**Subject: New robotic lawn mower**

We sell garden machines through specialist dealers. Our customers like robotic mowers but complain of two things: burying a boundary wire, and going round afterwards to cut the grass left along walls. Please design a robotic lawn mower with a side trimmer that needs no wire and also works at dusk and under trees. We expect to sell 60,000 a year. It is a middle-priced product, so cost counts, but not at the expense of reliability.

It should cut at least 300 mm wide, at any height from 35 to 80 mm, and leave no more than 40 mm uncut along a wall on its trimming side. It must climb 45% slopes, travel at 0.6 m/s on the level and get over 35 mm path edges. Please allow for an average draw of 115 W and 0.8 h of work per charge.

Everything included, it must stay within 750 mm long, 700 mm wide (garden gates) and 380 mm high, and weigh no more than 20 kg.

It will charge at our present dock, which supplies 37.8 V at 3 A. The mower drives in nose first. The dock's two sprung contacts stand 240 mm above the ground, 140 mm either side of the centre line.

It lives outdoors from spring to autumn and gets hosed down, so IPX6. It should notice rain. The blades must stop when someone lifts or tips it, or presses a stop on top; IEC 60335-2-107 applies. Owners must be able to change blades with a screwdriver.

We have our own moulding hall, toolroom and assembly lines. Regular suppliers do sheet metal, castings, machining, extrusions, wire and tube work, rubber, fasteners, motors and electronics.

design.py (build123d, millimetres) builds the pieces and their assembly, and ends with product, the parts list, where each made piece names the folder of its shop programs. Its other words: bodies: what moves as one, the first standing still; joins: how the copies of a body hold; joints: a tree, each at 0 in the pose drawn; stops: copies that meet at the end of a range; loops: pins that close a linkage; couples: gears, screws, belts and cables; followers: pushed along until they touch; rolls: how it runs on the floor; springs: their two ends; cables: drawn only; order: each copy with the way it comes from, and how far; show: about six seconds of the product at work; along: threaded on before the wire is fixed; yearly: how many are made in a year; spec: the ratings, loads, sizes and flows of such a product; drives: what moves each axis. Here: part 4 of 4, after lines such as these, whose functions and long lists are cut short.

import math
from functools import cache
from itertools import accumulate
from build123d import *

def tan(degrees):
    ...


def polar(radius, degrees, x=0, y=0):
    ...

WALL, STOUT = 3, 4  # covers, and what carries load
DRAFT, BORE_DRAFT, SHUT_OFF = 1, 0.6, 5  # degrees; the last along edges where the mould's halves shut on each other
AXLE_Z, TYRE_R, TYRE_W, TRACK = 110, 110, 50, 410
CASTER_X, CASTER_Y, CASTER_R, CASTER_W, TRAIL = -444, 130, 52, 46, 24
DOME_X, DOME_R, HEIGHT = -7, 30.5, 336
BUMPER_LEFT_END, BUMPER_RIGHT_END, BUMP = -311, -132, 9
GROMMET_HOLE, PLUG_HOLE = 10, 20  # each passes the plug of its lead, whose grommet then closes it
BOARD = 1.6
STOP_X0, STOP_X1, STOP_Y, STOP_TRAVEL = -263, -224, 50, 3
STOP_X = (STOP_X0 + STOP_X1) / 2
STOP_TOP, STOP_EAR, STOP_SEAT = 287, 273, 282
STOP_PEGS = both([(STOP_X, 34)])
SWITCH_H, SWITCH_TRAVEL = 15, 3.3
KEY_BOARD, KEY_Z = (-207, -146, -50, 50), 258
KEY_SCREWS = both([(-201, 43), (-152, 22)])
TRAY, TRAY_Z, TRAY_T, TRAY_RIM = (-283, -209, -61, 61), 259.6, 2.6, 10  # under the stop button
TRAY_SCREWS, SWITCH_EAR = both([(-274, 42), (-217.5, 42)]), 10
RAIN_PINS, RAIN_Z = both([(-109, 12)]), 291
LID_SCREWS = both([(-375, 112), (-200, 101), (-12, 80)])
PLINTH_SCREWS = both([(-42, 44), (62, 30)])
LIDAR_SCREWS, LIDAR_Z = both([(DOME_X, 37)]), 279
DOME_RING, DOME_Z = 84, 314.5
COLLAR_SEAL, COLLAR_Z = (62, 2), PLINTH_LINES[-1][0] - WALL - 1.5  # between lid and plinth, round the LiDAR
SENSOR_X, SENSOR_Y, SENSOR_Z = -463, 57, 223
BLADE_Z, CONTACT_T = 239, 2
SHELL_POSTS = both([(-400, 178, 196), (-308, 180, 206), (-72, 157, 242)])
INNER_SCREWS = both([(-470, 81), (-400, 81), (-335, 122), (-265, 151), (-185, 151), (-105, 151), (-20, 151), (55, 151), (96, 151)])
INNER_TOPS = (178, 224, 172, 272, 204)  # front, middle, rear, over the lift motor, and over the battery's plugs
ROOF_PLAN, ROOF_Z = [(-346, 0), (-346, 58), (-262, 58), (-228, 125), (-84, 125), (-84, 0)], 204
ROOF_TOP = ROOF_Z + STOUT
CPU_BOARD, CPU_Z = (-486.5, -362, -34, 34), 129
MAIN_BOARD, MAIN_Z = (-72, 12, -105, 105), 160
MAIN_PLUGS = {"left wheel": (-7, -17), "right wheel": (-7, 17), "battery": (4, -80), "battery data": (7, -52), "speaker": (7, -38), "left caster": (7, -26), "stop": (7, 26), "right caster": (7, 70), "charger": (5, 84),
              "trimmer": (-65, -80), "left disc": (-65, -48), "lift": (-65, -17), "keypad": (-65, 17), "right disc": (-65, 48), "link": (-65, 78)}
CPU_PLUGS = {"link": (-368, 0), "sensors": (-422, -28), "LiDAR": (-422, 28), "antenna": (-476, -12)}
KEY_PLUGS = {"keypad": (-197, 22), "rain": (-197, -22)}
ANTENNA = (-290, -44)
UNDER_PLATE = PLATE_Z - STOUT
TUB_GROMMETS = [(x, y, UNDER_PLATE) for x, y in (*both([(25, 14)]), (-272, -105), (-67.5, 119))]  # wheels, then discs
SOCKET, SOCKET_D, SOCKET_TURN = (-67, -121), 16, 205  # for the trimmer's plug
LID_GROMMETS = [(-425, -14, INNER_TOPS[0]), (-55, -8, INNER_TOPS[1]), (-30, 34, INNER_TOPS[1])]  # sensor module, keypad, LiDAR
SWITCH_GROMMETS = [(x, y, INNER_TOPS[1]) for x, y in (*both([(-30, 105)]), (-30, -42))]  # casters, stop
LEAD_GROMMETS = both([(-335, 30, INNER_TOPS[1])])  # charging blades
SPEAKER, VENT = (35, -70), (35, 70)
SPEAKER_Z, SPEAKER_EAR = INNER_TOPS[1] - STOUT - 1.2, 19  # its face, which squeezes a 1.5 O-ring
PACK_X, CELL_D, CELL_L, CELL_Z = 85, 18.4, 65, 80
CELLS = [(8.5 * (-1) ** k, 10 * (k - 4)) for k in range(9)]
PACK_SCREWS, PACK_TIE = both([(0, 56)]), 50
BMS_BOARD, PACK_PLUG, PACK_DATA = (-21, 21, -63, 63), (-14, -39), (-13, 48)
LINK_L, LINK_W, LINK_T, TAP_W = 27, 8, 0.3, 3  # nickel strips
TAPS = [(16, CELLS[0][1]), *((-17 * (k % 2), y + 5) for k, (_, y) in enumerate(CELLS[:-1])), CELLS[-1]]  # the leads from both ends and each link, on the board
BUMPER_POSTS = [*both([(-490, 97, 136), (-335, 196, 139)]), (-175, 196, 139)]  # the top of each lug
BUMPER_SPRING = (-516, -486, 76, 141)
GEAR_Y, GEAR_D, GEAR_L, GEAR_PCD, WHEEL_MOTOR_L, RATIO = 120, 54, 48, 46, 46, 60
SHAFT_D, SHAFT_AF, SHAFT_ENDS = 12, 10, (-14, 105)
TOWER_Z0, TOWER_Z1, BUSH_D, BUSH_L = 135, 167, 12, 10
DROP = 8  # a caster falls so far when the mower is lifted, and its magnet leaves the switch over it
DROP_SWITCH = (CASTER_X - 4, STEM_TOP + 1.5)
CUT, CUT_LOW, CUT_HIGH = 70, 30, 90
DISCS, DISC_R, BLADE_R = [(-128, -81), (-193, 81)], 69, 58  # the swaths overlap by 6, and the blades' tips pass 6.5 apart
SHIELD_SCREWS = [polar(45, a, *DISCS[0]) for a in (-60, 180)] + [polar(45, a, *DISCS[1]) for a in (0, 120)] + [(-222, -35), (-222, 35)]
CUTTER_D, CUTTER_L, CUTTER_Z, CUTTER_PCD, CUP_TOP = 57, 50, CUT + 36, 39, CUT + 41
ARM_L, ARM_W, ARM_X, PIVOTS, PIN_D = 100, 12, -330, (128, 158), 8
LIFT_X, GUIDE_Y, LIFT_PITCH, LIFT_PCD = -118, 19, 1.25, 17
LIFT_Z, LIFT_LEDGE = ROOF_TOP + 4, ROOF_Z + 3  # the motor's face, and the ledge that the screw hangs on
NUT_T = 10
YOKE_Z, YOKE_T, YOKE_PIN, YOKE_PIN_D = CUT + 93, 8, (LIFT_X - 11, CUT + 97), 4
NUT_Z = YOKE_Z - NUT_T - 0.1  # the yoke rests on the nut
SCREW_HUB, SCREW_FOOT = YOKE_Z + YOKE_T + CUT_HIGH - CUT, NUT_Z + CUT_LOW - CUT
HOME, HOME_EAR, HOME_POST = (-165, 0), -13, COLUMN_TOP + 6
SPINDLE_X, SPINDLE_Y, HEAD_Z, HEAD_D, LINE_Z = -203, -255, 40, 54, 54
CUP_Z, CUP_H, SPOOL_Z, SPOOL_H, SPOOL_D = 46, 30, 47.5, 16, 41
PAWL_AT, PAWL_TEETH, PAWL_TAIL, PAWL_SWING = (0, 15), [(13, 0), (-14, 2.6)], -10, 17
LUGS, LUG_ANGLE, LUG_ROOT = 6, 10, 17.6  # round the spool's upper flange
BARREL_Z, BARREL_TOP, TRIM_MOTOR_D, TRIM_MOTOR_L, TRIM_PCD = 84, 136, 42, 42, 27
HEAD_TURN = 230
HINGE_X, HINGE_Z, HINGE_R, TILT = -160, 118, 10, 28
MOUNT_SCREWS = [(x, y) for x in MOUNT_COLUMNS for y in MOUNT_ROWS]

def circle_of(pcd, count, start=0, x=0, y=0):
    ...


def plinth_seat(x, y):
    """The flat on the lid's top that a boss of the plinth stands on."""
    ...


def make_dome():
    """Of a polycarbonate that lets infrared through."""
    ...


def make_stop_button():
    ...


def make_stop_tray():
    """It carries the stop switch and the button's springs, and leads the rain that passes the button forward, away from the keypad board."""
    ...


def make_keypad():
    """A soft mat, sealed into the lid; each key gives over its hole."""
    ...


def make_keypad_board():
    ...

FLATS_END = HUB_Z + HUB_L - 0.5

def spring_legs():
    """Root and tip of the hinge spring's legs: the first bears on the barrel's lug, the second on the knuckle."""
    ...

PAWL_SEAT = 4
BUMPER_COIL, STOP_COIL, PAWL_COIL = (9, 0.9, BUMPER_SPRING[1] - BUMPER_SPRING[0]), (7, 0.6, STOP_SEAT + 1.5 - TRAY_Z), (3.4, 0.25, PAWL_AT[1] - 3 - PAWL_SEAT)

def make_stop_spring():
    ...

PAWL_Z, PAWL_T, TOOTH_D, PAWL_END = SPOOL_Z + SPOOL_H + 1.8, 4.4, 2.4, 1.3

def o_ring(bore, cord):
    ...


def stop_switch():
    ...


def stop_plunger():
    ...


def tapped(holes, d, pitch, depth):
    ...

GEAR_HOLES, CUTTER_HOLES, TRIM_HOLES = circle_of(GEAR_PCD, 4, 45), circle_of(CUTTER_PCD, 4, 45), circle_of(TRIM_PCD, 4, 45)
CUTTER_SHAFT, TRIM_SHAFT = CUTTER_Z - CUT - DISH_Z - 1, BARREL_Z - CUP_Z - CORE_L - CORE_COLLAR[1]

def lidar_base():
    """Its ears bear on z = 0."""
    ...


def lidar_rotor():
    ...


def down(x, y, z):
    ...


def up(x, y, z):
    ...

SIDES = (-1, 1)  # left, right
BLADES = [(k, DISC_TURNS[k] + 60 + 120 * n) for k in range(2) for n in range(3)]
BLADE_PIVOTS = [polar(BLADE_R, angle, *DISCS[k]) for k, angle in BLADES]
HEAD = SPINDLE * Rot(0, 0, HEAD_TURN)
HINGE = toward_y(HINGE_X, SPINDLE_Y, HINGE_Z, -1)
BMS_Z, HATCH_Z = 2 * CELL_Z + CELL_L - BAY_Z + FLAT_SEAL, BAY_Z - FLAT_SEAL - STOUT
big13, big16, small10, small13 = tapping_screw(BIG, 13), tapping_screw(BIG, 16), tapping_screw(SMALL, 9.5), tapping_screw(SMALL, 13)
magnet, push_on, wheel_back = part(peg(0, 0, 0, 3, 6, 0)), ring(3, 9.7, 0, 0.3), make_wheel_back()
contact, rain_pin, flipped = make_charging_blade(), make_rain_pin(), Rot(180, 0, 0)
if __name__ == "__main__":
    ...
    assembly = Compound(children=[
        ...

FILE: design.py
        *[up(x, y, plinth_seat(x, y) - 5) * small13 for x, y in PLINTH_SCREWS],  # Plinth screw
        Pos(DOME_X, 0, COLLAR_Z + 0.75) * o_ring(*COLLAR_SEAL),  # Plinth seal-1
        Pos(DOME_X, 0, DOME_Z) * make_dome(),  # Dome-1
        Pos(DOME_X, 0, LIDAR_Z) * lidar_base(),  # LiDAR base-1
        Pos(DOME_X, 0, LIDAR_Z) * lidar_rotor(),  # LiDAR rotor-1
        *[up(x, y, LIDAR_Z - 2.5) * small10 for x, y in LIDAR_SCREWS],  # LiDAR screw
        make_stop_button(),  # Stop button-1
        *[Pos(x, y, TRAY_Z) * make_stop_spring() for x, y in STOP_PEGS],  # Stop spring
        make_stop_tray(),  # Stop tray-1
        *[up(x, y, TRAY_Z - TRAY_T) * small10 for x, y in TRAY_SCREWS],  # Stop tray screw
        Pos(STOP_X, 0, TRAY_Z) * stop_switch(),  # Stop switch-1
        Pos(STOP_X, 0, TRAY_Z) * stop_plunger(),  # Stop switch plunger-1
        down(STOP_X + SWITCH_EAR, 0, TRAY_Z + 2) * small10,  # Stop switch screw-1
        make_keypad(),  # Keypad-1
        Pos(0, 0, KEY_Z) * make_keypad_board(),  # Keypad board-1
        *[up(x, y, KEY_Z) * small10 for x, y in KEY_SCREWS],  # Keypad board screw
        *[Pos(x, y, RAIN_Z) * rain_pin for x, y in RAIN_PINS],  # Rain pin
        *[up(x, y, RAIN_Z - 8) * push_on for x, y in RAIN_PINS],  # Rain pin clip
    ])


# ---------------------------------------------------------------- product

def made(material, finish, *names):
    return {name: {"folder": name.lower().replace(" ", "_"), "material": material, "finish": finish} for name in names}


def bought(what, *names, **more):
    return {name: {"bought": what, **more} for name in names}


def copies(name, *numbers):
    return [f"{name}-{n}" for n in numbers]


def every(name, count):
    return copies(name, *range(1, count + 1))


def of(k, *names):
    """The copies on side k (0 left, 1 right); a name with a count has that many on each side."""
    return [f"{name}-{k * count + n + 1}" for name, count in ((item, 1) if isinstance(item, str) else item for item in names) for n in range(count)]


def put(names, way=None, travel=40):
    names = [names] if isinstance(names, str) else list(names)
    return {"put": names, "from": list(way), "travel": travel} if way else {"put": names}


def group(name, way, travel, *steps):
    return [{"group": name, "steps": list(steps)}, put("@" + name, way, travel)]


def hinge(name, on, moves, at, axis, **more):
    return {"name": name, "type": "hinge", "on": on, "moves": moves, "at": list(at), "axis": list(axis), **more}


def placed(place, *point):
    """A point of a placed piece, in the mower's frame."""
    return [round(v, 2) for v in (place * Pos(*point)).position]


def cable(d, *stations, finish="black rubber"):
    """Each station: a point and the way the cable runs there, after a body's name if that isn't the chassis."""
    return {"d": d, "finish": finish, "through": [[*(s[:-2] or ["chassis"]), list(s[-2]), list(s[-1])] for s in stations]}


def pair(d, apart, *stations):
    """A black and a red lead, side by side."""
    return [cable(d, *((tuple(Vector(at) + Vector(apart) * side * 0.6 * d), way) for at, way in stations), finish=finish) for side, finish in ((-1, "black rubber"), (1, "red rubber"))]


UP, DOWN, BACK_WAY, AHEAD, LEFT, RIGHT = (0, 0, 1), (0, 0, -1), (1, 0, 0), (-1, 0, 0), (0, -1, 0), (0, 1, 0)
HANDS, OUT = ("left", "right"), (LEFT, RIGHT)
WHITE, DARK, BLACK, BLUE = "#f1f2f5 plastic", "#303033 plastic", "#1b1b1d plastic", "#1478d2 plastic"
WHEEL_DRIVE = f"brushless gear motor with planetary gearbox, 54 mm, 32 V, 50 W, {RATIO}:1, 6 N m, sealed IP67, Hall sensors"
CUTTER_DRIVE = "brushless motor 57 x 50, 32 V, 100 W, 3000 rpm, sealed, Hall sensors and winding thermistor"
TRIM_DRIVE = "brushless motor 42 x 42, 32 V, 70 W, 7000 rpm, sealed, Hall sensors and winding thermistor"
LIFT_DRIVE, LIDAR = "DC gear motor 22 x 52, sealed, with pulse counter, 12 V, 200 rpm, 0.07 N m", "rotating LiDAR on its own brushless motor, 360 degrees, sealed base, 12 V, 6 W"
STEEL = {"material": "stainless steel", "finish": "steel"}

PIECES = {
    **made("ASA", WHITE, "Shell", "Lid", "Rear panel"),
    **made("ASA", DARK, "Rear cover", "Left side panel", "Right side panel", "Waist", "Sensor head", "Plinth", "Pod", "Wheel cap"), **made("ASA", BLACK, "Stop tray"),
    **made("ASA", "#3c3d41 plastic", "Pod panel"), **made("ASA", "#d8262e plastic", "Stop button"), **made("PC-ABS", DARK, "Bumper"),
    **made("PC", "#08080a plastic", "Dome"), **made("PC", "clear", "Sensor window"), **made("TPE", "#17171a plastic", "Keypad"),
    **made("PP-GF30", BLACK, "Tub", "Inner lid"), **made("PA6", BLACK, "Caster wheel", "Caster cover"),
    **made("PA6-GF30", WHITE, "Rim"), **made("TPE", "#242426 plastic", "Tyre"), **made("PC-ABS V0", BLACK, "Cell holder"),
    **made("PA6-GF30", BLACK, "Drive housing", "Carrier", "Arm bracket", "Lift arm", "Disc", "Trimmer mount", "Spool", "Hatch", "Axle cover", "Shield", "Guard", "Wheel back", "Handle"),
    **made("PA6-GF30", BLUE, "Trimmer cup", "Spool cap"),
    **made("acetal (POM)", "white plastic", "Lift nut", "Lift yoke", "Pawl"), **made("foam", "black rubber", "Gasket", "Plate gasket", "Hatch gasket"), **made("rubber EPDM", "black rubber", "Barrel cap"),
    **made("aluminium A380", "aluminium", "Finned plate", "Knuckle", "Barrel"), **made("sintered stainless steel", "steel", "Wheel hub", "Disc hub"),
    **made("stainless steel 303", "steel", "Wheel shaft", "Lift screw"), **made("stainless steel 304", "steel", "Caster stem", "Arm pin", "Rain pin"),
    **made("stainless steel 420", "steel", "Blade", "Line knife"), **made("brass C260", "nickel", "Charging blade"), **made("brass C360", "brass", "Cup core"),
    **made("steel DC01", "nickel", "Cell link"), **made("stainless steel 304", "steel", "Bumper spring", "Stop spring", "Pawl spring", "Hinge spring"),
    **made("FR4", "green", "Motor board", "Computing board", "Keypad board", "Battery board"),
    **bought("TAPPING 3.9x13", "Inner lid screw", "Plate screw", "Drive screw", "Axle cover screw", "Arm bracket screw", "Shield screw", "Mount screw", "Knuckle screw",
             "Guard screw", "Bumper screw", "Side panel screw", "Shell screw", "Rear panel screw", "Rear cover screw", "Handle screw", finish="stainless steel"),
    **bought("TAPPING 3.9x16", "Lid screw", "Hatch screw", finish="stainless steel"),
    **bought("TAPPING 2.9x9.5", "Computing board screw", "Motor board screw", "Keypad board screw", "Knife screw", "Pod screw", "Sensor screw", "LiDAR screw",
             "Speaker screw", "Home switch screw", "Lift switch screw", "Stop tray screw", "Stop switch screw", "Antenna screw", finish="stainless steel"),
    **bought("TAPPING 2.9x13", "Arch screw", "Charging blade screw", "Plinth screw", finish="stainless steel"),
    # All machine screws, the set screw and the blade screws have a locking patch
    **bought("ISO7045 M3x25", "Pack screw", finish="stainless steel"), **bought("ISO7045 M3x20", "Battery board screw"),
    **bought("ISO7045 M4x10", "Gearbox screw", "Hub screw", finish="stainless steel"), **bought("ISO7045 M4x8", "Cutter motor screw", "Disc screw", finish="stainless steel"),
    **bought("ISO7045 M3x8", "Trimmer motor screw"), **bought("ISO7045 M2.5x12", "Lift motor screw"), **bought("ISO7045 M5x10", "Cap screw", finish="stainless steel"), **bought("ISO4026 M3x4", "Lift set screw"),
    **bought("ISO7040 M8", "Wheel nut"), **bought("ISO7040 M10", "Caster nut"), **bought("ISO7089 M8", "Wheel washer"), **bought("DIN6799 7", "Arm clip"), **bought("DIN6799 6", "Lift clip"),
    **bought("knurled-end pin 6 x 90", "Guide rod", **STEEL), **bought("knurled-end pin 6 x 55", "Hinge pin", **STEEL), **bought("knurled-end pin 4 x 18", "Yoke pin", **STEEL),
    **bought("INSERT M4x6", "Blade insert"), **bought("MAGNET 6x3", "Deck magnet", "Caster magnet"), **bought("MAGNET 10x4", "Bumper magnet"),
    **bought("ORING 22x2", "Lift motor seal"), **bought("ORING 24x1.5", "Speaker seal"), **bought("ORING 12x1.5", "Vent seal"),
    **bought("ORING 16x1.5", "Socket seal"), **bought("ORING 32x2", "Gearbox seal"), **bought("ORING 62x2", "Plinth seal"),
    **bought("flanged plain bush 10 x 12 x 10, flange 18, plastic", "Swivel bush", material="filled pa6 with solid lubricant", finish="dark grey plastic", grams=0.7),
    **bought("spacer tube 10.2 x 12 x 11", "Caster spacer", **STEEL), **bought("push-on clip for a 3 mm pin", "Rain pin clip", "Pawl clip", flexible=True, **STEEL),
    **bought("hexagon standoff M3 x 50, female-female", "Pack tie", material="brass", finish="nickel",
             threads=[{"male": False, "d": 3, "pitch": 0.5, "from": [0, 0, end], "to": [0, 0, abs(end - 10)]} for end in (0, PACK_TIE)]),
    **bought("lithium-ion cell 18650, 3.6 V, 3 Ah, 20 A", "Cell", material="steel DC01", finish="#3f8f5a plastic", grams=46),
    **bought("processor, eight cores, a 10 TOPS accelerator and 4 GB of LPDDR4 in its package, FCBGA 529, 0.85 V, 5 W", "Processor", grams=3, material="copper", finish="nickel"),
    **{f"{name} bearing {race}": {"bought": f"ball bearing {size}-2RS", "material": "bearing steel 100Cr6", "finish": "steel"}
       for name, size in (("Wheel", 6001), ("Caster", 6800)) for race in ("inner", "outer")},
    **bought("sealing washer 3 x 6 x 1, EPDM", "Sealing washer", material="rubber EPDM", finish="black rubber"),
    **bought("shim ring DIN 988 10 x 16 x 1", "Swivel shim", "Caster shim", "Caster nut shim", **STEEL),
    **bought("wave washer 12.2 x 17 x 0.25, 1.8 high when free", "Wave washer", flexible=True, grams=0.2, **STEEL),
    **bought("large washer 4.3 x 12 x 1", "Bumper washer", **STEEL), **bought("thick washer 4.3 x 11 x 2", "Hub washer", **STEEL),
    **bought("slotted spring pin ISO 8752 3 x 16", "Swivel pin", "Caster pin", **STEEL), **bought("slotted spring pin ISO 8752 2 x 10", "Head pin", **STEEL),
    **bought("shaft circlip DIN 471 12 x 1", "Shaft circlip", flexible=True, **STEEL),
    **bought("shoulder screw for mower blades M4 x 7", "Blade screw", threads=[{"male": True, "d": 4, "pitch": 0.7, "from": [0, 0, 0], "to": [0, 0, -7]}], **STEEL),
    **bought("rotary shaft seal 12 x 30 x 7, type AS, nbr", "Wheel seal", material="rubber", finish="black rubber", grams=6),
    **bought("rotary shaft seal 8 x 22 x 7, type A, nbr", "Cutter seal", material="rubber", finish="black rubber", grams=4),
    **{f"{name} grommet": {"bought": f"sealing grommet for a {hole} mm hole, {panel} mm panel, {d} mm cable", "material": "rubber EPDM", "finish": "black rubber", "grams": grams}
       for name, hole, panel, d, grams in (("Tub", PLUG_HOLE, STOUT, 5, 4), ("Lid", PLUG_HOLE, STOUT, 4, 4), ("Switch", GROMMET_HOLE, STOUT, 2.5, 1), ("Lead", GROMMET_HOLE, STOUT, 2, 1), ("Barrel", GROMMET_HOLE, WALL, 5, 1))},
    **bought("sealed panel socket M16 x 1.5 with leads, 3 poles of 10 A and 6 for signals, IP67", "Trimmer socket", grams=9, material="PA6", finish=BLACK,
             threads=[{"male": True, "d": SOCKET_D, "pitch": 1.5, "from": [0, 0, 0], "to": [0, 0, -12]}, {"male": True, "d": 14, "pitch": 1, "from": [0, 0, 3], "to": [0, 0, 10]}]),
    **bought("sealed angled plug with an M14 x 1 ring, 3 poles of 10 A and 6 for signals, IP67", "Trimmer plug", grams=10, material="PA6", finish=BLACK, threads=tapped([(0, 0)], 14, 1, 7)),
    **bought("gland lock nut M16 x 1.5", "Socket nut", grams=1, material="PA6", finish=BLACK, threads=tapped([(0, 0)], SOCKET_D, 1.5, 5)),
    **bought("2.4 GHz antenna 45 x 10, with a coaxial lead and U.FL plug", "Antenna", grams=2, material="FR4", finish=BLACK),
    **bought(WHEEL_DRIVE, "Wheel gearbox", grams=330, threads=tapped(GEAR_HOLES, 4, 0.7, -9), **STEEL), **bought(WHEEL_DRIVE, "Wheel gearbox output", grams=260, **STEEL),
    **bought(WHEEL_DRIVE, "Wheel motor", grams=380, material="steel and copper", finish="blackened steel"), **bought(WHEEL_DRIVE, "Wheel motor rotor", grams=130, **STEEL),
    **bought(CUTTER_DRIVE, "Cutter motor", grams=440, threads=tapped(CUTTER_HOLES, 4, 0.7, 7), material="steel and copper", finish="aluminium"),
    **bought(CUTTER_DRIVE, "Cutter rotor", grams=170, threads=[{"male": False, "d": 4, "pitch": 0.7, "from": [0, 0, -CUTTER_SHAFT], "to": [0, 0, 12 - CUTTER_SHAFT]}], **STEEL),
    **bought(TRIM_DRIVE, "Trimmer motor", grams=220, threads=tapped(TRIM_HOLES, 3, 0.5, 7), material="steel and copper", finish="aluminium"),
    **bought(TRIM_DRIVE, "Trimmer rotor", grams=75, **STEEL),
    **bought(LIFT_DRIVE, "Lift motor", grams=78, threads=tapped(circle_of(LIFT_PCD, 4, 45), 2.5, 0.45, 5), **STEEL), **bought(LIFT_DRIVE, "Lift motor shaft", grams=2, **STEEL),
    **bought(LIDAR, "LiDAR base", grams=190, material="aluminium", finish="dark grey paint"), **bought(LIDAR, "LiDAR rotor", grams=45, material="PC", finish=BLACK),
    **bought("camera, 150 degrees, with time-of-flight LiDAR, sealed IP67, 5 V, 3 W", "Sensor module", grams=110, material="aluminium", finish="black paint"),
    **bought("Hall switch with a mounting ear, sealed, 5 V, 6 mT", "Home switch", grams=3, material="ABS", finish=BLACK),
    **bought("Hall sensor with a mounting ear, sealed, 5 V, open collector, on at 20 mT", "Lift switch", grams=3, material="ABS", finish=BLACK),
    **bought("push switch with a mounting ear and a sealed plug, momentary, two break contacts in series, IP67, 15 high, 3.3 travel, 32 V, 0.1 A", "Stop switch", "Stop switch plunger", grams=1, material="PA6", finish=BLACK),
    **bought("waterproof alarm speaker with two ears, 28 mm, 8 ohm, 1 W", "Speaker", grams=6, **STEEL),
    **bought("screw-in membrane vent M12 x 1.5, IP67", "Vent", grams=2, material="PA6", finish=BLACK, threads=[{"male": True, "d": 12, "pitch": 1.5, "from": [0, 0, 0], "to": [0, 0, -10]}]),
    **bought("gland lock nut M12 x 1.5", "Vent nut", grams=1, material="PA6", finish=BLACK, threads=[{"male": False, "d": 12, "pitch": 1.5, "from": [0, 0, 0], "to": [0, 0, 5]}]),
    **bought("thermal pad 22 x 22 x 1.2", "Thermal pad", grams=2, material="silicone", finish="grey rubber"), **bought("eyelet 4.9 x 4.2, rolled over after fitting", "Eyelet", material="brass", finish="nickel", set=True),
    **bought("nylon trimmer line 1.6 mm, 3.5 m, as a coil", "Line", grams=8, material="PA6", finish=BLUE),
    **bought("strip brush, three rows of nylon tufts 52 long", "Brush", grams=75, material="PA6", finish="#2a2a2c plastic"),
}
PIECES["Wheel shaft"]["threads"] = [{"male": True, "d": 8, "pitch": 1.25, "from": [0, 0, FLATS_END + 3], "to": [0, 0, SHAFT_ENDS[1]]}]
PIECES["Lift screw"]["threads"] = [{"male": True, "d": 8, "pitch": LIFT_PITCH, "from": [0, 0, SCREW_FOOT - 4], "to": [0, 0, SCREW_HUB - 2.5]}]
PIECES["Lift nut"]["threads"] = [{"male": False, "d": 8, "pitch": LIFT_PITCH, "from": [0, 0, 0], "to": [0, 0, NUT_T]}]

BODIES, JOINS, JOINTS, COUPLES, DRIVES = {"chassis": ["Tub-1"]}, [], [], [], []
DRIVE_STEPS, CASTER_STEPS, WHEEL_STEPS, DISC_STEPS = [], [], [], []
for k, (hand, side) in enumerate(zip(HANDS, SIDES)):
    out, home, n = OUT[k], OUT[1 - k], k + 1
    wheel, rotor, fork, roller, cutter = (f"{hand} {name}" for name in ("wheel", "rotor", "swivel", "caster", "disc"))
    first, second = 2 * k + 1, 2 * k + 2

    def bearing(name, number):
        return [f"{name} bearing inner-{number}", f"{name} bearing outer-{number}"]

    BODIES[wheel] = of(k, "Wheel shaft", "Wheel gearbox output", ("Wheel bearing inner", 2), "Wave washer", "Shaft circlip", "Wheel hub", "Rim", "Tyre", "Wheel back", "Wheel cap", "Wheel washer", "Wheel nut")
    BODIES[rotor] = of(k, "Wheel motor rotor")
    BODIES[fork] = of(k, "Caster stem", ("Swivel pin", 2), "Swivel shim", ("Caster bearing inner", 2), *(f"Caster {name}" for name in ("pin", "shim", "spacer", "nut shim", "nut", "magnet")))
    BODIES[roller] = of(k, "Caster wheel", "Caster cover", ("Caster bearing outer", 2))
    BODIES[cutter] = of(k, "Cutter rotor", "Disc hub", "Hub washer", "Hub screw", "Disc", ("Disc screw", 3), ("Blade insert", 3), ("Blade screw", 3))
    JOINTS += [hinge(wheel, "chassis", wheel, (0, side * TRACK / 2, AXLE_Z), LEFT), hinge(rotor, "chassis", rotor, (0, side * (GEAR_Y - GEAR_L), AXLE_Z), LEFT),
               {"name": fork, "type": "turn-slide", "on": "chassis", "moves": fork, "at": [CASTER_X, side * CASTER_Y, TOWER_Z0], "axis": list(DOWN), "range": {"slide": [0, DROP]}, "holds_by": "load", "lifted": True},
               hinge(roller, fork, roller, (CASTER_X + TRAIL, side * CASTER_Y, CASTER_R), LEFT),
               hinge(cutter, "deck", cutter, (*DISCS[k], CUTTER_Z), UP)]
    COUPLES.append({"follows": rotor, "drive": wheel, "ratio": RATIO, "between": of(k, "Wheel motor rotor", "Wheel gearbox output"), "unit": True})
    DRIVES += [{"joint": wheel, "by": of(k, "Wheel motor", "Wheel motor rotor"), "rated": 6, "peak": 12, "speed": 366},
               {"joint": cutter, "by": of(k, "Cutter motor", "Cutter rotor"), "rated": 0.32, "peak": 0.8, "speed": 18000}]
    JOINS += [[c, f"Drive housing-{n}", "press"] for c in of(k, ("Wheel bearing outer", 2), "Wheel seal")] + [[c, "Tub-1", "press"] for c in of(k, ("Swivel bush", 2))]
    JOINS += [[f"Wheel bearing inner-{first}", f"Wheel shaft-{n}", "press"]] + [[c, f"Caster wheel-{n}", "press"] for c in of(k, ("Caster bearing outer", 2))]
    JOINS += [[c, f"Caster stem-{n}", "press"] for c in of(k, ("Swivel pin", 2), "Caster pin")] + [[*of(k, "Caster magnet", "Caster stem"), "glue"]]
    JOINS += [[c, f"Disc-{n}", "press"] for c in of(k, ("Blade insert", 3))]  # knurled, and melted into a smaller hole
    JOINS += [[*of(k, "Tyre", "Rim"), "overmould"], [*of(k, "Wheel back", "Rim"), "weld"], [*of(k, "Wheel cap", "Rim"), "snap"], [*of(k, "Caster cover", "Caster wheel"), "weld"],
              [f"Cutter seal-{n}", "Carrier-1", "press"], [f"Rain pin-{n}", "Lid-1", "press"], [*of(k, "Rain pin clip", "Rain pin"), "clamp"],
              [f"Bumper magnet-{n}", "Bumper-1", "glue"], [f"Yoke pin-{n}", "Lift yoke-1", "press"]]
    DRIVE_STEPS += group(f"{hand} drive", DOWN, 100, put(of(k, "Drive housing")),
                         *group(f"{hand} wheel shaft", home, 120, put(of(k, "Wheel shaft")), put(bearing("Wheel", first), out, 110)), put(bearing("Wheel", second), out, 80),
                         put(of(k, "Wave washer"), out, 70), put(of(k, "Shaft circlip"), out, 70), put(of(k, "Wheel seal"), out, 70), put(of(k, "Gearbox seal"), home, 20),
                         put(of(k, "Wheel gearbox", "Wheel gearbox output", "Wheel motor", "Wheel motor rotor"), home, 30),
                         put(of(k, ("Gearbox screw", 4)), out, 70))
    CASTER_STEPS += [put(f"Swivel bush-{first}", DOWN, 20), put(f"Swivel bush-{second}", UP, 20)]
    CASTER_STEPS += group(f"{hand} caster", DOWN, 100, put(of(k, "Caster stem")), put(of(k, "Caster pin"), AHEAD, 20), put(f"Swivel pin-{first}", LEFT, 20), put(of(k, "Caster shim"), LEFT, 45), put(of(k, "Swivel shim"), UP, 60),
                          put(of(k, "Caster magnet"), UP, 10),
                          *group(f"{hand} caster wheel", LEFT, 50, put(of(k, "Caster wheel")), put(bearing("Caster", first), RIGHT, 20), put(of(k, "Caster spacer"), LEFT, 25), put(bearing("Caster", second), LEFT, 20)),
                          put(of(k, "Caster nut shim"), LEFT, 20), put(of(k, "Caster nut"), LEFT, 20), put(of(k, "Caster cover"), LEFT, 30))
    CASTER_STEPS.append(put(f"Swivel pin-{second}", out, 20))
    WHEEL_STEPS += [put(of(k, "Wheel hub"), out, 60), *group(f"{hand} tyred rim", out, 70, put(of(k, "Rim")), put(of(k, "Tyre"), out, 60), put(of(k, "Wheel back"), home, 15)), put(of(k, "Wheel washer"), out), put(of(k, "Wheel nut"), out), put(of(k, "Wheel cap"), out, 20)]
    DISC_STEPS += group(f"{hand} blade disc", DOWN, 30, put(of(k, "Disc")), put(of(k, ("Blade insert", 3)), DOWN, 12), put(of(k, ("Blade", 3)), DOWN, 10), put(of(k, ("Blade screw", 3)), DOWN, 15))

for n, (pivot, (k, _)) in enumerate(zip(BLADE_PIVOTS, BLADES), 1):
    BODIES[f"blade {n}"] = [f"Blade-{n}"]
    JOINTS.append(hinge(f"blade {n}", f"{HANDS[k]} disc", f"blade {n}", (*pivot, CUT + 0.5), UP))

BODIES |= {
    "lower arms": copies("Lift arm", 1, 2) + copies("Arm pin", 1, 3) + copies("Arm clip", 1, 3), "upper arms": copies("Lift arm", 3, 4) + copies("Arm pin", 2, 4) + copies("Arm clip", 2, 4),
    "deck": ["Carrier-1", "Shield-1", "Deck magnet-1", *every("Shield screw", len(SHIELD_SCREWS)), *every("Cutter motor screw", 8), *every("Cutter motor", 2), *every("Cutter seal", 2)],
    "lift screw": ["Lift screw-1", "Lift motor shaft-1", "Lift set screw-1", "Lift clip-1"], "lift nut": ["Lift nut-1"], "yoke": ["Lift yoke-1", *every("Yoke pin", 2)],
    "trimmer": ["Barrel-1", "Barrel cap-1", "Barrel grommet-1", "Trimmer motor-1", *every("Trimmer motor screw", 4)],
    "spindle": ["Trimmer rotor-1", "Trimmer cup-1", "Cup core-1", "Head pin-1", "Eyelet-1", "Spool cap-1", "Cap screw-1", "Pawl spring-1", "Pawl clip-1"], "spool": ["Spool-1", "Line-1"], "pawl": ["Pawl-1"],
    "bumper": ["Bumper-1", *every("Bumper magnet", 2)], "stop button": ["Stop button-1"], "stop switch": ["Stop switch plunger-1"], "LiDAR": ["LiDAR rotor-1"],
}
JOINTS = [hinge("lower arms", "chassis", "lower arms", (ARM_X, 0, PIVOTS[0]), LEFT), hinge("deck", "lower arms", "deck", (ARM_X + ARM_L, 0, PIVOTS[0]), LEFT),
          hinge("upper arms", "chassis", "upper arms", (ARM_X, 0, PIVOTS[1]), LEFT), *JOINTS,
          hinge("lift screw", "chassis", "lift screw", (LIFT_X, 0, ROOF_Z), DOWN, range=[(cut - CUT) * 360 / LIFT_PITCH for cut in (CUT_LOW, CUT_HIGH)]),
          {"name": "cutting height", "type": "slide", "on": "chassis", "moves": "lift nut", "at": [LIFT_X, GUIDE_Y, NUT_Z], "axis": list(UP), "range": [CUT_LOW - CUT, CUT_HIGH - CUT]},
          {"name": "float", "type": "slide", "on": "lift nut", "moves": "yoke", "at": [LIFT_X, GUIDE_Y, YOKE_Z], "axis": list(UP), "range": [0, CUT_HIGH - CUT]},  # from any height, up to the highest
          hinge("trimmer tilt", "chassis", "trimmer", (HINGE_X, SPINDLE_Y, HINGE_Z), RIGHT, range=[0, TILT]), hinge("trimmer", "trimmer", "spindle", (SPINDLE_X, SPINDLE_Y, BARREL_Z), UP),
          hinge("pawl", "spindle", "pawl", placed(HEAD, *PAWL_AT, PAWL_Z), UP, range=[0, PAWL_SWING]),
          hinge("spool", "spindle", "spool", (SPINDLE_X, SPINDLE_Y, SPOOL_Z), UP),
          hinge("LiDAR", "chassis", "LiDAR", (DOME_X, 0, LIDAR_Z + 20), UP),
          {"name": "bumper", "type": "slide", "on": "chassis", "moves": "bumper", "at": list(BUMPER_POSTS[0]), "axis": list(BACK_WAY), "range": [0, BUMP]},
          {"name": "stop button", "type": "slide", "on": "chassis", "moves": "stop button", "at": [STOP_X, 0, STOP_TOP], "axis": list(DOWN), "range": [0, STOP_TRAVEL]},
          {"name": "stop switch", "type": "slide", "on": "chassis", "moves": "stop switch", "at": [STOP_X, 0, TRAY_Z + SWITCH_H], "axis": list(DOWN), "range": [0, SWITCH_TRAVEL]}]
JOINS += [[f"Arm pin-{pin}", f"Lift arm-{arm}", "press"] for pins, arms in (((1, 3), (1, 2)), ((2, 4), (3, 4))) for pin in pins for arm in arms]
JOINS += [[f"Cell link-{n}", f"Cell-{n + m}", "weld"] for n in range(1, 9) for m in (0, 1)]
JOINS += [["Thermal pad-1", "Finned plate-1", "glue"]]  # it is only tacky, and the board's screws squeeze it
JOINS += [["Deck magnet-1", "Carrier-1", "glue"],
          ["Guide rod-1", "Tub-1", "press"], ["Hinge pin-1", "Knuckle-1", "press"], ["Barrel cap-1", "Barrel-1", "press"], ["Cup core-1", "Trimmer cup-1", "press"],
          ["Head pin-1", "Cup core-1", "press"], ["Head pin-1", "Trimmer rotor-1", "press"], ["Eyelet-1", "Trimmer cup-1", "stake"],
          ["Pawl clip-1", "Trimmer cup-1", "clamp"], ["Line-1", "Spool-1", "linked"], ["Pod panel-1", "Pod-1", "glue"], ["Brush-1", "Guard-1", "snap"], ["Sensor window-1", "Sensor head-1", "glue"], ["Dome-1", "Plinth-1", "glue"],
          ["Keypad-1", "Lid-1", "glue"], ["Processor-1", "Computing board-1", "solder"]]

ORDER = [
    put("Tub-1"), put("Socket seal-1", DOWN, 35), put("Trimmer socket-1", DOWN, 50), put("Socket nut-1", UP, 15),
    *group("heat sink", DOWN, 30, put("Finned plate-1"), put("Plate gasket-1", UP, 15), put("Thermal pad-1", UP, 10)), put(every("Plate screw", 6), DOWN, 25),
    *group("computer", UP, 40, put("Computing board-1"), put("Processor-1", DOWN, 5)), put(every("Computing board screw", 4), UP),
    *DRIVE_STEPS, put(every("Drive screw", 8), DOWN, 80), put(copies("Tub grommet", 1, 2), DOWN, 12), put(every("Axle cover", 3), DOWN, 70), put(every("Axle cover screw", 6), DOWN, 80),
    *CASTER_STEPS, put(every("Lift switch", 2), UP, 10), put(every("Lift switch screw", 2), UP, 15), put("Antenna-1", UP, 10), put("Antenna screw-1", UP, 15),
    *group("lift drive", UP, 110, put(["Lift motor-1", "Lift motor shaft-1"]), put("Lift screw-1", DOWN, 15), put("Lift motor seal-1", DOWN, 120)),
    put(every("Lift motor screw", 4), DOWN, 110), put("Lift set screw-1", AHEAD, 10),
    put("Guide rod-1", DOWN, 100), put("Home switch-1", UP, 10), put("Home switch screw-1", UP, 15),
    *group("deck", DOWN, 140, put("Carrier-1"), put("Deck magnet-1", UP, 10), put("Lift yoke-1", UP, 20), put("Yoke pin-1", LEFT, 25), put("Yoke pin-2", RIGHT, 25),
           put(every("Cutter seal", 2), DOWN, 25), put(of(0, "Cutter motor", "Cutter rotor"), UP, 90), put(of(1, "Cutter motor", "Cutter rotor"), UP, 90),
           put(every("Cutter motor screw", 8), DOWN, 35),
           put(copies("Lift arm", 1, 3), LEFT, 20), put(copies("Arm pin", 3, 4), LEFT, 100), put(copies("Lift arm", 2, 4), RIGHT, 20), put("Arm bracket-1", AHEAD, 70), put(copies("Arm pin", 1, 2), LEFT, 100),
           put(every("Arm clip", 4), DOWN, 10)),
    put(every("Arm bracket screw", 4), DOWN, 100), put("Lift nut-1", DOWN, 90), put("Lift clip-1", AHEAD, 12), put(copies("Tub grommet", 3, 4), DOWN, 12),
    put("Motor board-1", UP), put(every("Motor board screw", 6), UP),
    *group("battery", DOWN, 100, put("Cell holder-1"), put(every("Cell", 9), UP, 20), put(every("Pack tie", 2), UP, 20), put("Cell holder-2", UP, 20), put(copies("Cell link", 1, 3, 5, 7), UP, 10), put(copies("Cell link", 2, 4, 6, 8), DOWN, 10),
           put("Battery board-1", UP, 10), put(every("Battery board screw", 2), UP, 25), put("Hatch-1", DOWN, 10), put(every("Sealing washer", 2), DOWN, 10), put(every("Pack screw", 2), DOWN, 30), put("Hatch gasket-1", UP, 90)),
    put(every("Hatch screw", 4), DOWN, 25), put("Gasket-1", UP, 130),
    *group("inner lid", UP, 130, put("Inner lid-1"), put("Speaker seal-1", DOWN, 80), put("Speaker-1", DOWN, 80), put(every("Speaker screw", 2), DOWN, 80),
           put("Vent seal-1", UP, 15), put("Vent-1", UP, 15), put("Vent nut-1", DOWN, 80), put(every("Lid grommet", len(LID_GROMMETS)) + every("Switch grommet", 3) + every("Lead grommet", 2), UP, 15)),
    put(every("Inner lid screw", len(INNER_SCREWS)), UP, 120),
    put(every("Bumper spring", 2), DOWN, 20), *group("bumper", DOWN, 160, put("Bumper-1"), put(every("Bumper magnet", 2), UP, 15)),
    put(every("Bumper washer", len(BUMPER_POSTS)), DOWN, 10), put(every("Bumper screw", len(BUMPER_POSTS)), DOWN, 20),
    put("Left side panel-1", LEFT, 70), put("Right side panel-1", RIGHT, 70), put(every("Side panel screw", 4), UP, 20), put(every("Arch screw", 2), DOWN, 20),

    *group("top", UP, 160, put("Lid-1"), put(every("Rain pin", 2), UP, 15), put(every("Rain pin clip", 2), DOWN, 40), put("Keypad-1", UP, 30), put("Plinth seal-1", UP, 10),
           *group("plinth", UP, 15, put("Plinth-1"), put("Dome-1", UP, 10)), put(every("Plinth screw", 4), DOWN, 20),
           put(["LiDAR base-1", "LiDAR rotor-1"], DOWN, 70), put(every("LiDAR screw", 2), DOWN, 20), put("Stop button-1", DOWN, 40), put(every("Stop spring", 2), DOWN, 35),
           *group("stop tray", DOWN, 30, put("Stop tray-1"), put(["Stop switch-1", "Stop switch plunger-1"], UP, 15), put("Stop switch screw-1", UP, 15)), put(every("Stop tray screw", len(TRAY_SCREWS)), DOWN, 15),
           put("Keypad board-1", DOWN, 20), put(every("Keypad board screw", len(KEY_SCREWS)), DOWN, 15),
           *group("head", DOWN, 30, put("Sensor head-1"), put("Sensor window-1", AHEAD, 10), put("Sensor module-1", BACK_WAY, 70), put(every("Sensor screw", 2), BACK_WAY, 20), put(every("Charging blade", 2), (-1, 0, -tan(BORE_DRAFT)), 90)),
           put(every("Charging blade screw", 4), DOWN, 20), put("Waist-1", DOWN, 60), put("Shell-1", DOWN, 110), put(every("Lid screw", len(LID_SCREWS)), DOWN, 25),
           *group("rear panel", BACK_WAY, 90, put("Rear panel-1"), put("Handle-1", AHEAD, 20)), put(every("Rear panel screw", 2), DOWN, 20)),
    put(every("Shell screw", len(SHELL_POSTS)), DOWN, 120), put(every("Handle screw", 2), DOWN, 120), put("Rear cover-1", (0.93, 0, -0.37), 80), put(every("Rear cover screw", 2), DOWN, 20), *WHEEL_STEPS,
    *group("trimmer", LEFT, 130, put("Trimmer mount-1"),
           *group("trimmer head", DOWN, 50, put("Barrel-1"), put(["Trimmer motor-1", "Trimmer rotor-1"], UP, 80), put(every("Trimmer motor screw", 4), DOWN, 20), put("Barrel cap-1", UP, 15), put("Barrel grommet-1", UP, 15),
                  put("Hinge spring-1", UP, 30), put("Knuckle-1", BACK_WAY, 30), put("Hinge pin-1", LEFT, 65),
                  *group("cup", DOWN, 20, put("Trimmer cup-1"), put("Cup core-1", UP, 35), put("Eyelet-1", (*polar(1, HEAD_TURN), 0), 10), put("Pawl-1", DOWN, 30), put("Pawl clip-1", DOWN, 30), put("Pawl spring-1", DOWN, 30)), put("Head pin-1", LEFT, 35),
                  *group("spool", DOWN, 25, put("Spool-1"), {"put": ["Line-1"], "in_place": "wound"}), put("Spool cap-1", DOWN, 10), put("Cap screw-1", DOWN, 20)),
           put(every("Knuckle screw", 2), UP, 20), *group("guard", DOWN, 60, put("Guard-1"), put("Line knife-1", DOWN, 15), put("Knife screw-1", DOWN, 15)), put(every("Guard screw", 3), UP, 80),
           *group("pod", LEFT, 80, put("Pod-1"), put("Pod panel-1", LEFT, 10)), put(every("Pod screw", 2), DOWN, 30), put("Brush-1", UP, 130)),
    put(every("Mount screw", len(MOUNT_SCREWS)), DOWN, 90), put("Trimmer plug-1", DOWN, 30),
    put(every("Disc hub", 2), DOWN, 25), put(every("Hub washer", 2), DOWN, 10), put(every("Hub screw", 2), DOWN, 20),
    put("Shield-1", DOWN, 100), put(every("Shield screw", len(SHIELD_SCREWS)), DOWN, 20), *DISC_STEPS, put(every("Disc screw", 6), DOWN, 20),
]

# Rails
#   32 V (37.8 V full), 16 A at most: the nine cells, through the battery board's fuse and switch, by the battery cable and its two XT60 plugs to the motor board
#     The power key, or the dock's voltage, wakes the battery's monitor, which closes the switch; held down, the key opens it, and every rail is dead
#   12 V, 2 A: a converter on the motor board; lift motor, and by the link cable the computing board and the LiDAR
#   5 V and 3.3 V: converters on the motor and computing boards; Hall sensors, camera, logic
#   37.8 V, 3 A: from the dock, by the two charging blades and their leads to the motor board
# Loads and inputs
#   wheel motors (2 A each, limited at 4), cutter motors (3.9 A each, limited at 10), trimmer motor (2.9 A, limited at 7.5): a bridge and a shunt each on the motor board,
#     and a cable each of three phases and five Hall leads; those of cutters and trimmer have one more, for the winding's thermistor
#     The controller reads all five currents and throttles the drives to 15 A in all; it stops the trimmer when its current shows that the head has ridden up
#   lift motor (0.5 A): two leads to the motor board's lift plug; its pulse counter and the home switch: a three-core cable each to the same plug
#   stop switch and the two lift switches: a cable each to a latch on the motor board. A press, both casters hanging or broken leads clear it,
#     and it then shorts the windings of all five motors, which brakes them, and cuts the lift motor; the controller can only set it again
#   keys and rain pins: the keypad board, and by the keypad cable the motor board
#   cell voltages and thermistors: the battery board, and through its optocoupler and the data cable the motor board
#   speaker: an amplifier on the motor board, and two leads
#   sensor module, LiDAR and antenna: the computing board; the bumper's magnets act on two linear Hall sensors at its front edge
#   tilting: the inertial unit on the computing board, which stops the blades by the link cable
# Each grommet is threaded on its lead before the plug is fitted. The leads to the battery, the inner lid and the top have loops, so that these can be lifted and unplugged.
PLUG, XT60 = 9, 22  # heights of the plugs


def at_plug(name, way=UP, high=PLUG):
    return (*MAIN_PLUGS[name], MAIN_Z + BOARD + high), way


def through(place, way, body="chassis"):
    """Into a grommet and out of it."""
    x, y, z = place
    return [(body, (x, y, z + dz * way[2]), way) for dz in (-6, 6)]


def cell_lead(k):
    """A nickel strip from an end of the pack, or from a link, through its slot in the board, where it is soldered from above; those from below go round the cells."""
    x, y = TAPS[k]
    end = (PACK_X + x, y, BMS_Z), UP
    if k % 2:
        return cable(0.5, ((PACK_X + x, y, CELL_Z + CELL_L + LINK_T), UP), end, finish="nickel")
    out = math.copysign(1, x)
    return cable(0.5, ((PACK_X + (0 if k else CELLS[0][0]), y, CELL_Z - LINK_T), DOWN), ((PACK_X + out * 12, y, CELL_Z - 3), (out, 0, 0)), ((PACK_X + out * 18, y, CELL_Z - 3), (out, 0, 0)),
                 ((PACK_X + out * 21.5, y, CELL_Z + 1), UP), ((PACK_X + out * 21.5, y, CELL_Z + CELL_L - 2), UP), end, finish="nickel")


def loop(x, y, z, radius, start, sweep):
    """Stations of a level loop of slack round a point, a quarter turn apart; a positive sweep runs anticlockwise."""
    way = 90 if sweep > 0 else -90
    return [((*polar(radius, angle, x, y), z), (*polar(1, angle + way), 0)) for angle in range(start, start + sweep + way, way)]


ROOF_RUN, LID_RUN = ROOF_TOP + 3.5, INNER_TOPS[1] + 2
CUTTER_LEAD, PLUG_LEAD = CUTTER_Z + 34, (*polar(22, SOCKET_TURN, *SOCKET), UNDER_PLATE - 17)
CABLES = [
    cable(6, ((PACK_X + PACK_PLUG[0], PACK_PLUG[1], BMS_Z + BOARD + XT60), UP), ((58, -22, 195), (-0.5, 1, 0)), *loop(26, 22, 200, 22, 0, 180), ((4, -58, 205), LEFT), at_plug("battery", DOWN, XT60)),
    cable(3, ((PACK_X + PACK_DATA[0], PACK_DATA[1], BMS_Z + BOARD + PLUG), UP), ((56, 54, 182), (-1, 0.5, 0)), *loop(16, 92, 190, 24, 0, 180), ((-6, -36, 194), LEFT), at_plug("battery data", DOWN)),
    *(cell_lead(k) for k in range(len(TAPS))),
    *(cable(1.2, ((SPEAKER[0] + side * 10, SPEAKER[1], SPEAKER_Z - 2.5), DOWN), *loop(4, -94, 186 + side, 28, 0, -180), ((-20, -56, 186 + side), (0.3, 1, 0)),
            ((MAIN_PLUGS["speaker"][0], MAIN_PLUGS["speaker"][1] + side, MAIN_Z + BOARD + PLUG), DOWN), finish=finish) for side, finish in zip(SIDES, ("black rubber", "red rubber"))),
    *(cable(5, at_plug(f"{hand} wheel"), ((9, side * 15.5, 186.6), (1, -0.1 * side, 0)), ((*TUB_GROMMETS[k][:2], 170.6), DOWN), *through(TUB_GROMMETS[k], DOWN), ((17, side * 5, 112), (-0.7, -0.1 * side, -1)),
            ((0, side * (GEAR_Y - GEAR_L - WHEEL_MOTOR_L), 96), OUT[k])) for k, (hand, side) in enumerate(zip(HANDS, SIDES))),
    cable(5, at_plug("right disc"), ((-58, 66, 190), (0.3, 1, 0)), ((-58, 98, 188), (-0.3, 1, 0)), *through(TUB_GROMMETS[3], DOWN), ((-82, 108, 122), (-1, -1, 0)), ((-92, 78, 122), LEFT),
          ("deck", (-112, 56, 128), AHEAD), ("deck", (DISCS[1][0] + CUTTER_D / 2, DISCS[1][1], CUTTER_LEAD), AHEAD)),
    cable(5, at_plug("left disc"), ((-64, -48, 195), UP), ((-81, -51, ROOF_RUN), (-1, -0.25, 0)), ((-255, -102, ROOF_RUN), (-1, -0.2, 0)), ((*TUB_GROMMETS[2][:2], 194), DOWN), *through(TUB_GROMMETS[2], DOWN),
          ((-255, -111, 122), (1, -0.4, 0)), ((-215, -126, 122), BACK_WAY), ("deck", (DISCS[0][0] - CUTTER_D / 2, DISCS[0][1], CUTTER_LEAD), BACK_WAY)),
    cable(5, at_plug("trimmer"), ((-66, -99, 189), LEFT), ((*SOCKET, 170), DOWN), ((*SOCKET, UNDER_PLATE + 12), DOWN)),
    cable(5, (PLUG_LEAD, (*polar(1, SOCKET_TURN), 0)), ((-135, -141, 130), AHEAD), ((-235, -142, 128), AHEAD), ((-256, -165, 121), (0, -1, -0.3)), ((-256, -213, 108), LEFT), ((-255, -238, 122), (0, -1, 1)),
          ((-244, -252, 160), (0.3, -0.2, 1)), ((-222, -255, 176), BACK_WAY), ("trimmer", (SPINDLE_X, SPINDLE_Y, BARREL_TOP + 18), DOWN), ("trimmer", (SPINDLE_X, SPINDLE_Y, BARREL_Z + TRIM_MOTOR_L), DOWN)),
    *pair(1.6, RIGHT, at_plug("lift"), ((-80, -12, 212), (-1, 0.2, 0.3)), ((LIFT_X + 15, -3, 227), UP), ((LIFT_X + 15, 0, 256), UP), ((LIFT_X + 3, 0, LIFT_Z + 53), AHEAD)),
    cable(2, ((MAIN_PLUGS["lift"][0], -13, MAIN_Z + BOARD + PLUG), UP), ((-80, -6, 212), (-1, 0.3, 0.3)), ((LIFT_X + 14.5, 4, 227), UP), ((LIFT_X + 13.5, 5, 250), UP), ((LIFT_X + 10, 4.3, LIFT_Z + 46), (-1, -0.4, 0.6))),
    cable(2.5, ((MAIN_PLUGS["lift"][0], -21, MAIN_Z + BOARD + PLUG), UP), ((-84, -24, ROOF_RUN), AHEAD), ((-135, -20, ROOF_RUN), (-1, 0.3, 0)), ((HOME[0] + 9, 0, ROOF_TOP + 3.5), AHEAD)),
    cable(4, at_plug("link"), ((-64, 79, 195), UP), ((-81, 84, ROOF_RUN), (-1, 0.3, 0)), ((-200, 90, ROOF_RUN), (-1, -0.3, 0)), ((-300, 30, ROOF_RUN), (-1, -0.5, 0)), ((-344, -2, ROOF_RUN + 2.5), (-1, -1.2, 0)),
          ((-353.4, -22, 198), (0, -0.8, -1)), ((-354.5, -27, 174), (-0.2, 0.2, -1)), ((*CPU_PLUGS["link"], CPU_Z + BOARD + PLUG), DOWN)),
    cable(4, ((*CPU_PLUGS["sensors"], CPU_Z + BOARD + PLUG), UP), *through(LID_GROMMETS[0], UP), ((-419, 3, 199), (0.5, 1, 0)), ((-396, 30, 201), BACK_WAY), ((-372, 4, 206), LEFT), ((-398, -22, 214), (-1, 0, 0.2)),
          ((SENSOR_X + 20, 0, SENSOR_Z), AHEAD)),
    cable(4, ((*CPU_PLUGS["LiDAR"], CPU_Z + BOARD + PLUG), UP), ((-400, 28, 160), BACK_WAY), ((-372, 22, 160), (1, -0.2, 0)), ((-354.5, 18, 178), (0.1, 0.1, 1)), ((-353.4, 24, 198), (0, 0.8, 1)),
          ((-344, 43, ROOF_RUN + 2.5), (1, 1, 0)), ((-315, 52, ROOF_RUN + 4), BACK_WAY), ((-282, 44, ROOF_RUN), (1, -0.2, 0)), ((-82, 34, ROOF_RUN), BACK_WAY), ((-48, 34, 200), BACK_WAY), *through(LID_GROMMETS[2], UP),
          ((-20, 46, 244), (1, 1, 0)), *loop(16, 20, 242, 34, 90, -180), ((DOME_X - 4, -8, 247), (-1, 0.6, 0.7)), ((DOME_X - 12, 0, LIDAR_Z - 12), UP)),
    cable(1.1, ((*CPU_PLUGS["antenna"], CPU_Z + BOARD + 1.5), (1, 0, 0.3)), ((-440, -46, 156), (1, -0.3, 0)), ((-368, -46, 160), BACK_WAY), ((-353.4, -46, 178), UP), ((-353.4, -46, 204), UP), ((-344, -46, ROOF_RUN), BACK_WAY),
          ((-300, -52, ROOF_RUN), BACK_WAY), ((ANTENNA[0] + 18, ANTENNA[1], ROOF_TOP + 3.5), (1, 0.5, 0))),
    cable(4, at_plug("keypad"), *through(LID_GROMMETS[1], UP), ((-57, 10, 246), (-0.2, 1, 0)), ((-88, 44, 242), AHEAD), ((-190, 52, 232), AHEAD), *loop(-212, 22, 230, 30, 90, 180),
          ((-197, 7, 231), RIGHT), ((*KEY_PLUGS["keypad"], KEY_Z - 12), UP)),
    cable(2.5, at_plug("stop"), ((-4, 40, 182), (-1, 0.6, 0)), ((-36, 14, 186), LEFT), ((-32, -26, 200), (0.1, -1, 0.3)), *through(SWITCH_GROMMETS[2], UP), ((-42, -46, 241), (-1, -0.3, 0)), ((-200, -52, 232), AHEAD),
          ((-262, -40, 232), (-1, 0.5, 0)), ((-279, -13, 246), (0, 0.7, 1)), ((-271, -2, 261), (1, 0.3, 0.5)), ((STOP_X - 13, 0, TRAY_Z + 3.5), BACK_WAY)),
    *(cable(2.5, ((DROP_SWITCH[0] + 9, side * CASTER_Y, DROP_SWITCH[1] + 2), BACK_WAY), ((-385, side * 128, 176), BACK_WAY), ((-330, side * 128, 190), (1, 0, 1)), ((-300, side * 146, 224), (1, 0, 0.5)),
            ((-262, side * 122, LID_RUN + 1), (1, -side * 0.6, 0)), ((-80, side * 108, LID_RUN), BACK_WAY), ((-42, side * 105, 241), BACK_WAY), *through(SWITCH_GROMMETS[k], DOWN),
            ((-40, side * 92, 202), (-0.6, -side, -0.3)), ((-40, side * 62, 198), (0.6, -side, 0)), ((-8, MAIN_PLUGS[f"{hand} caster"][1] - 8, 190), (1, 0.4, -0.3)), at_plug(f"{hand} caster", DOWN))
      for k, (hand, side) in enumerate(zip(HANDS, SIDES))),
    *(cable(2, ((-412, side * 106, BLADE_Z + 1), BACK_WAY), ((-385, side * 62, 243), (1, -side, 0)), ((-320, side * 54, 246), BACK_WAY), ((-298, side * 36, 243), (0, -side, 0)), ((-320, side * 22, 241), AHEAD),
            *through(LEAD_GROMMETS[side > 0], DOWN), ((-327, side * 30 + 2, ROOF_RUN - 2), (1, 0.3, 0)), ((-230, 62 + side * 3, ROOF_RUN - 2), BACK_WAY), ((-30, 70 + side * 3, ROOF_RUN - 2), (1, 0.3, 0)),
            ((MAIN_PLUGS["charger"][0], MAIN_PLUGS["charger"][1] + side * 2, MAIN_Z + BOARD + PLUG), DOWN), finish=finish) for side, finish in zip(SIDES, ("black rubber", "red rubber"))),
    *(cable(1.2, ((x, y, RAIN_Z - 11), DOWN), ((x - 12, y, 275), AHEAD), ((-150, y / 8, 272), AHEAD), ((-178, y / 8, 272), AHEAD),
            ((KEY_PLUGS["rain"][0], KEY_PLUGS["rain"][1] + y / 8, KEY_Z + BOARD + 5), DOWN)) for x, y in RAIN_PINS),
    cable(1.6, *(("spindle", placed(HEAD, r, 0, LINE_Z), (*polar(1, HEAD_TURN), 0)) for r in (17, 30)), ("spindle", (SPINDLE_X - 66, SPINDLE_Y - 30, LINE_Z - 1), AHEAD), finish=BLUE),  # the free end of the nylon line, which carries no current
]

product = {
    "name": "Robotic lawn mower with a side trimmer",
    "yearly": 60000,
    "pieces": PIECES,
    "bodies": BODIES,
    "joins": JOINS,
    "joints": JOINTS,
    "loops": [{"between": ["upper arms", "deck"], "at": [ARM_X + ARM_L, 0, PIVOTS[1]], "axis": list(LEFT)},
              {"between": ["deck", "yoke"], "type": "slot", "at": [YOKE_PIN[0], 0, YOKE_PIN[1]], "axis": list(LEFT), "along": list(BACK_WAY)}],
    "couples": COUPLES + [{"follows": "cutting height", "drive": "lift screw", "ratio": LIFT_PITCH / 360, "between": ["Lift nut-1", "Lift screw-1"]}],
    "followers": [{"joint": "float", "between": ["Lift yoke-1", "Lift nut-1"], "toward": -1}, {"joint": "stop switch", "between": ["Stop switch plunger-1", "Stop button-1"], "toward": -1},
                  {"joint": "spool", "between": ["Spool-1", "Pawl-1"], "toward": 1, "runs_on": 360 / LUGS}],
    "stops": [{"joint": "cutting height", "at": CUT_LOW - CUT, "between": ["Lift nut-1", "Lift clip-1"]}, {"joint": "cutting height", "at": CUT_HIGH - CUT, "between": ["Lift yoke-1", "Lift screw-1"]},
              {"joint": "float", "at": 0, "between": ["Lift yoke-1", "Lift nut-1"]}, {"joint": "float", "at": CUT_HIGH - CUT, "between": ["Lift yoke-1", "Lift screw-1"]},
              *({"joint": "pawl", "at": at, "between": ["Pawl-1", "Trimmer cup-1"]} for at in (0, PAWL_SWING)),
              *({"joint": "trimmer tilt", "at": at, "between": ["Barrel-1", "Knuckle-1"]} for at in (0, TILT)), *({"joint": "bumper", "at": at, "between": ["Bumper-1", "Tub-1"]} for at in (0, BUMP)),
              {"joint": "stop button", "at": 0, "between": ["Stop button-1", "Lid-1"]}, {"joint": "stop button", "at": STOP_TRAVEL, "between": ["Stop button-1", "Stop tray-1"]},
              *({"joint": f"{hand} swivel.slide", "at": at, "between": [piece, f"Swivel bush-{2 * k + n}"]}
                for k, hand in enumerate(HANDS) for at, piece, n in ((0, f"Swivel shim-{k + 1}", 1), (DROP, f"Swivel pin-{2 * k + 2}", 2)))],
    "springs": [*({"copy": f"Bumper spring-{k + 1}", "from": ["bumper", [BUMPER_SPRING[0], side * BUMPER_SPRING[2], BUMPER_SPRING[3]]], "to": ["chassis", [BUMPER_SPRING[1], side * BUMPER_SPRING[2], BUMPER_SPRING[3]]]} for k, side in enumerate(SIDES)),
                *({"copy": f"Stop spring-{k + 1}", "from": ["chassis", [x, y, TRAY_Z]], "to": ["stop button", [x, y, STOP_SEAT + 1.5]]} for k, (x, y) in enumerate(STOP_PEGS)),
                {"copy": "Hinge spring-1", "from": ["chassis", placed(HINGE, *spring_legs()[1][1])], "to": ["trimmer", placed(HINGE, *spring_legs()[0][1])]},
                {"copy": "Pawl spring-1", "from": ["spindle", placed(HEAD, PAWL_TAIL, PAWL_SEAT, PAWL_Z + PAWL_T / 2)], "to": ["pawl", placed(HEAD, PAWL_TAIL, PAWL_SEAT + PAWL_COIL[2], PAWL_Z + PAWL_T / 2)]}],
    "drives": DRIVES + [{"joint": "lift screw", "by": ["Lift motor-1", "Lift motor shaft-1"], "rated": 0.07, "peak": 0.2, "speed": 1200},
                        {"joint": "trimmer", "by": ["Trimmer motor-1", "Trimmer rotor-1"], "rated": 0.1, "peak": 0.25, "speed": 42000},
                        {"joint": "LiDAR", "by": ["LiDAR base-1", "LiDAR rotor-1"], "rated": 0.005, "peak": 0.015, "speed": 3600}],
    "rolls": {"along": list(AHEAD), "wheels": [[f"{hand} {name}", f"{piece}-{k + 1}"] for k, hand in enumerate(HANDS) for name, piece in (("wheel", "Tyre"), ("caster", "Caster wheel"))]},
    "cables": CABLES,
    "order": ORDER,
    "show": [{"move": {"lift screw": -30 * 360 / LIFT_PITCH, "LiDAR": 360}, "seconds": 1.5},
             {"move": {"roll": 600, "left disc": -1440, "right disc": -1440, "trimmer": -2160, "LiDAR": 1440}, "seconds": 3, "steady": True},
             {"move": {"lift screw": 20 * 360 / LIFT_PITCH, "left swivel.turn": -60, "right swivel.turn": -60, "trimmer tilt": 20, "LiDAR": 1800}, "seconds": 1.5}],
    "spec": {"size": [680, None, HEIGHT], "grams": 17800, "volts": 32, "watts": 115, "ip": 66, "run_hours": 0.8},
}
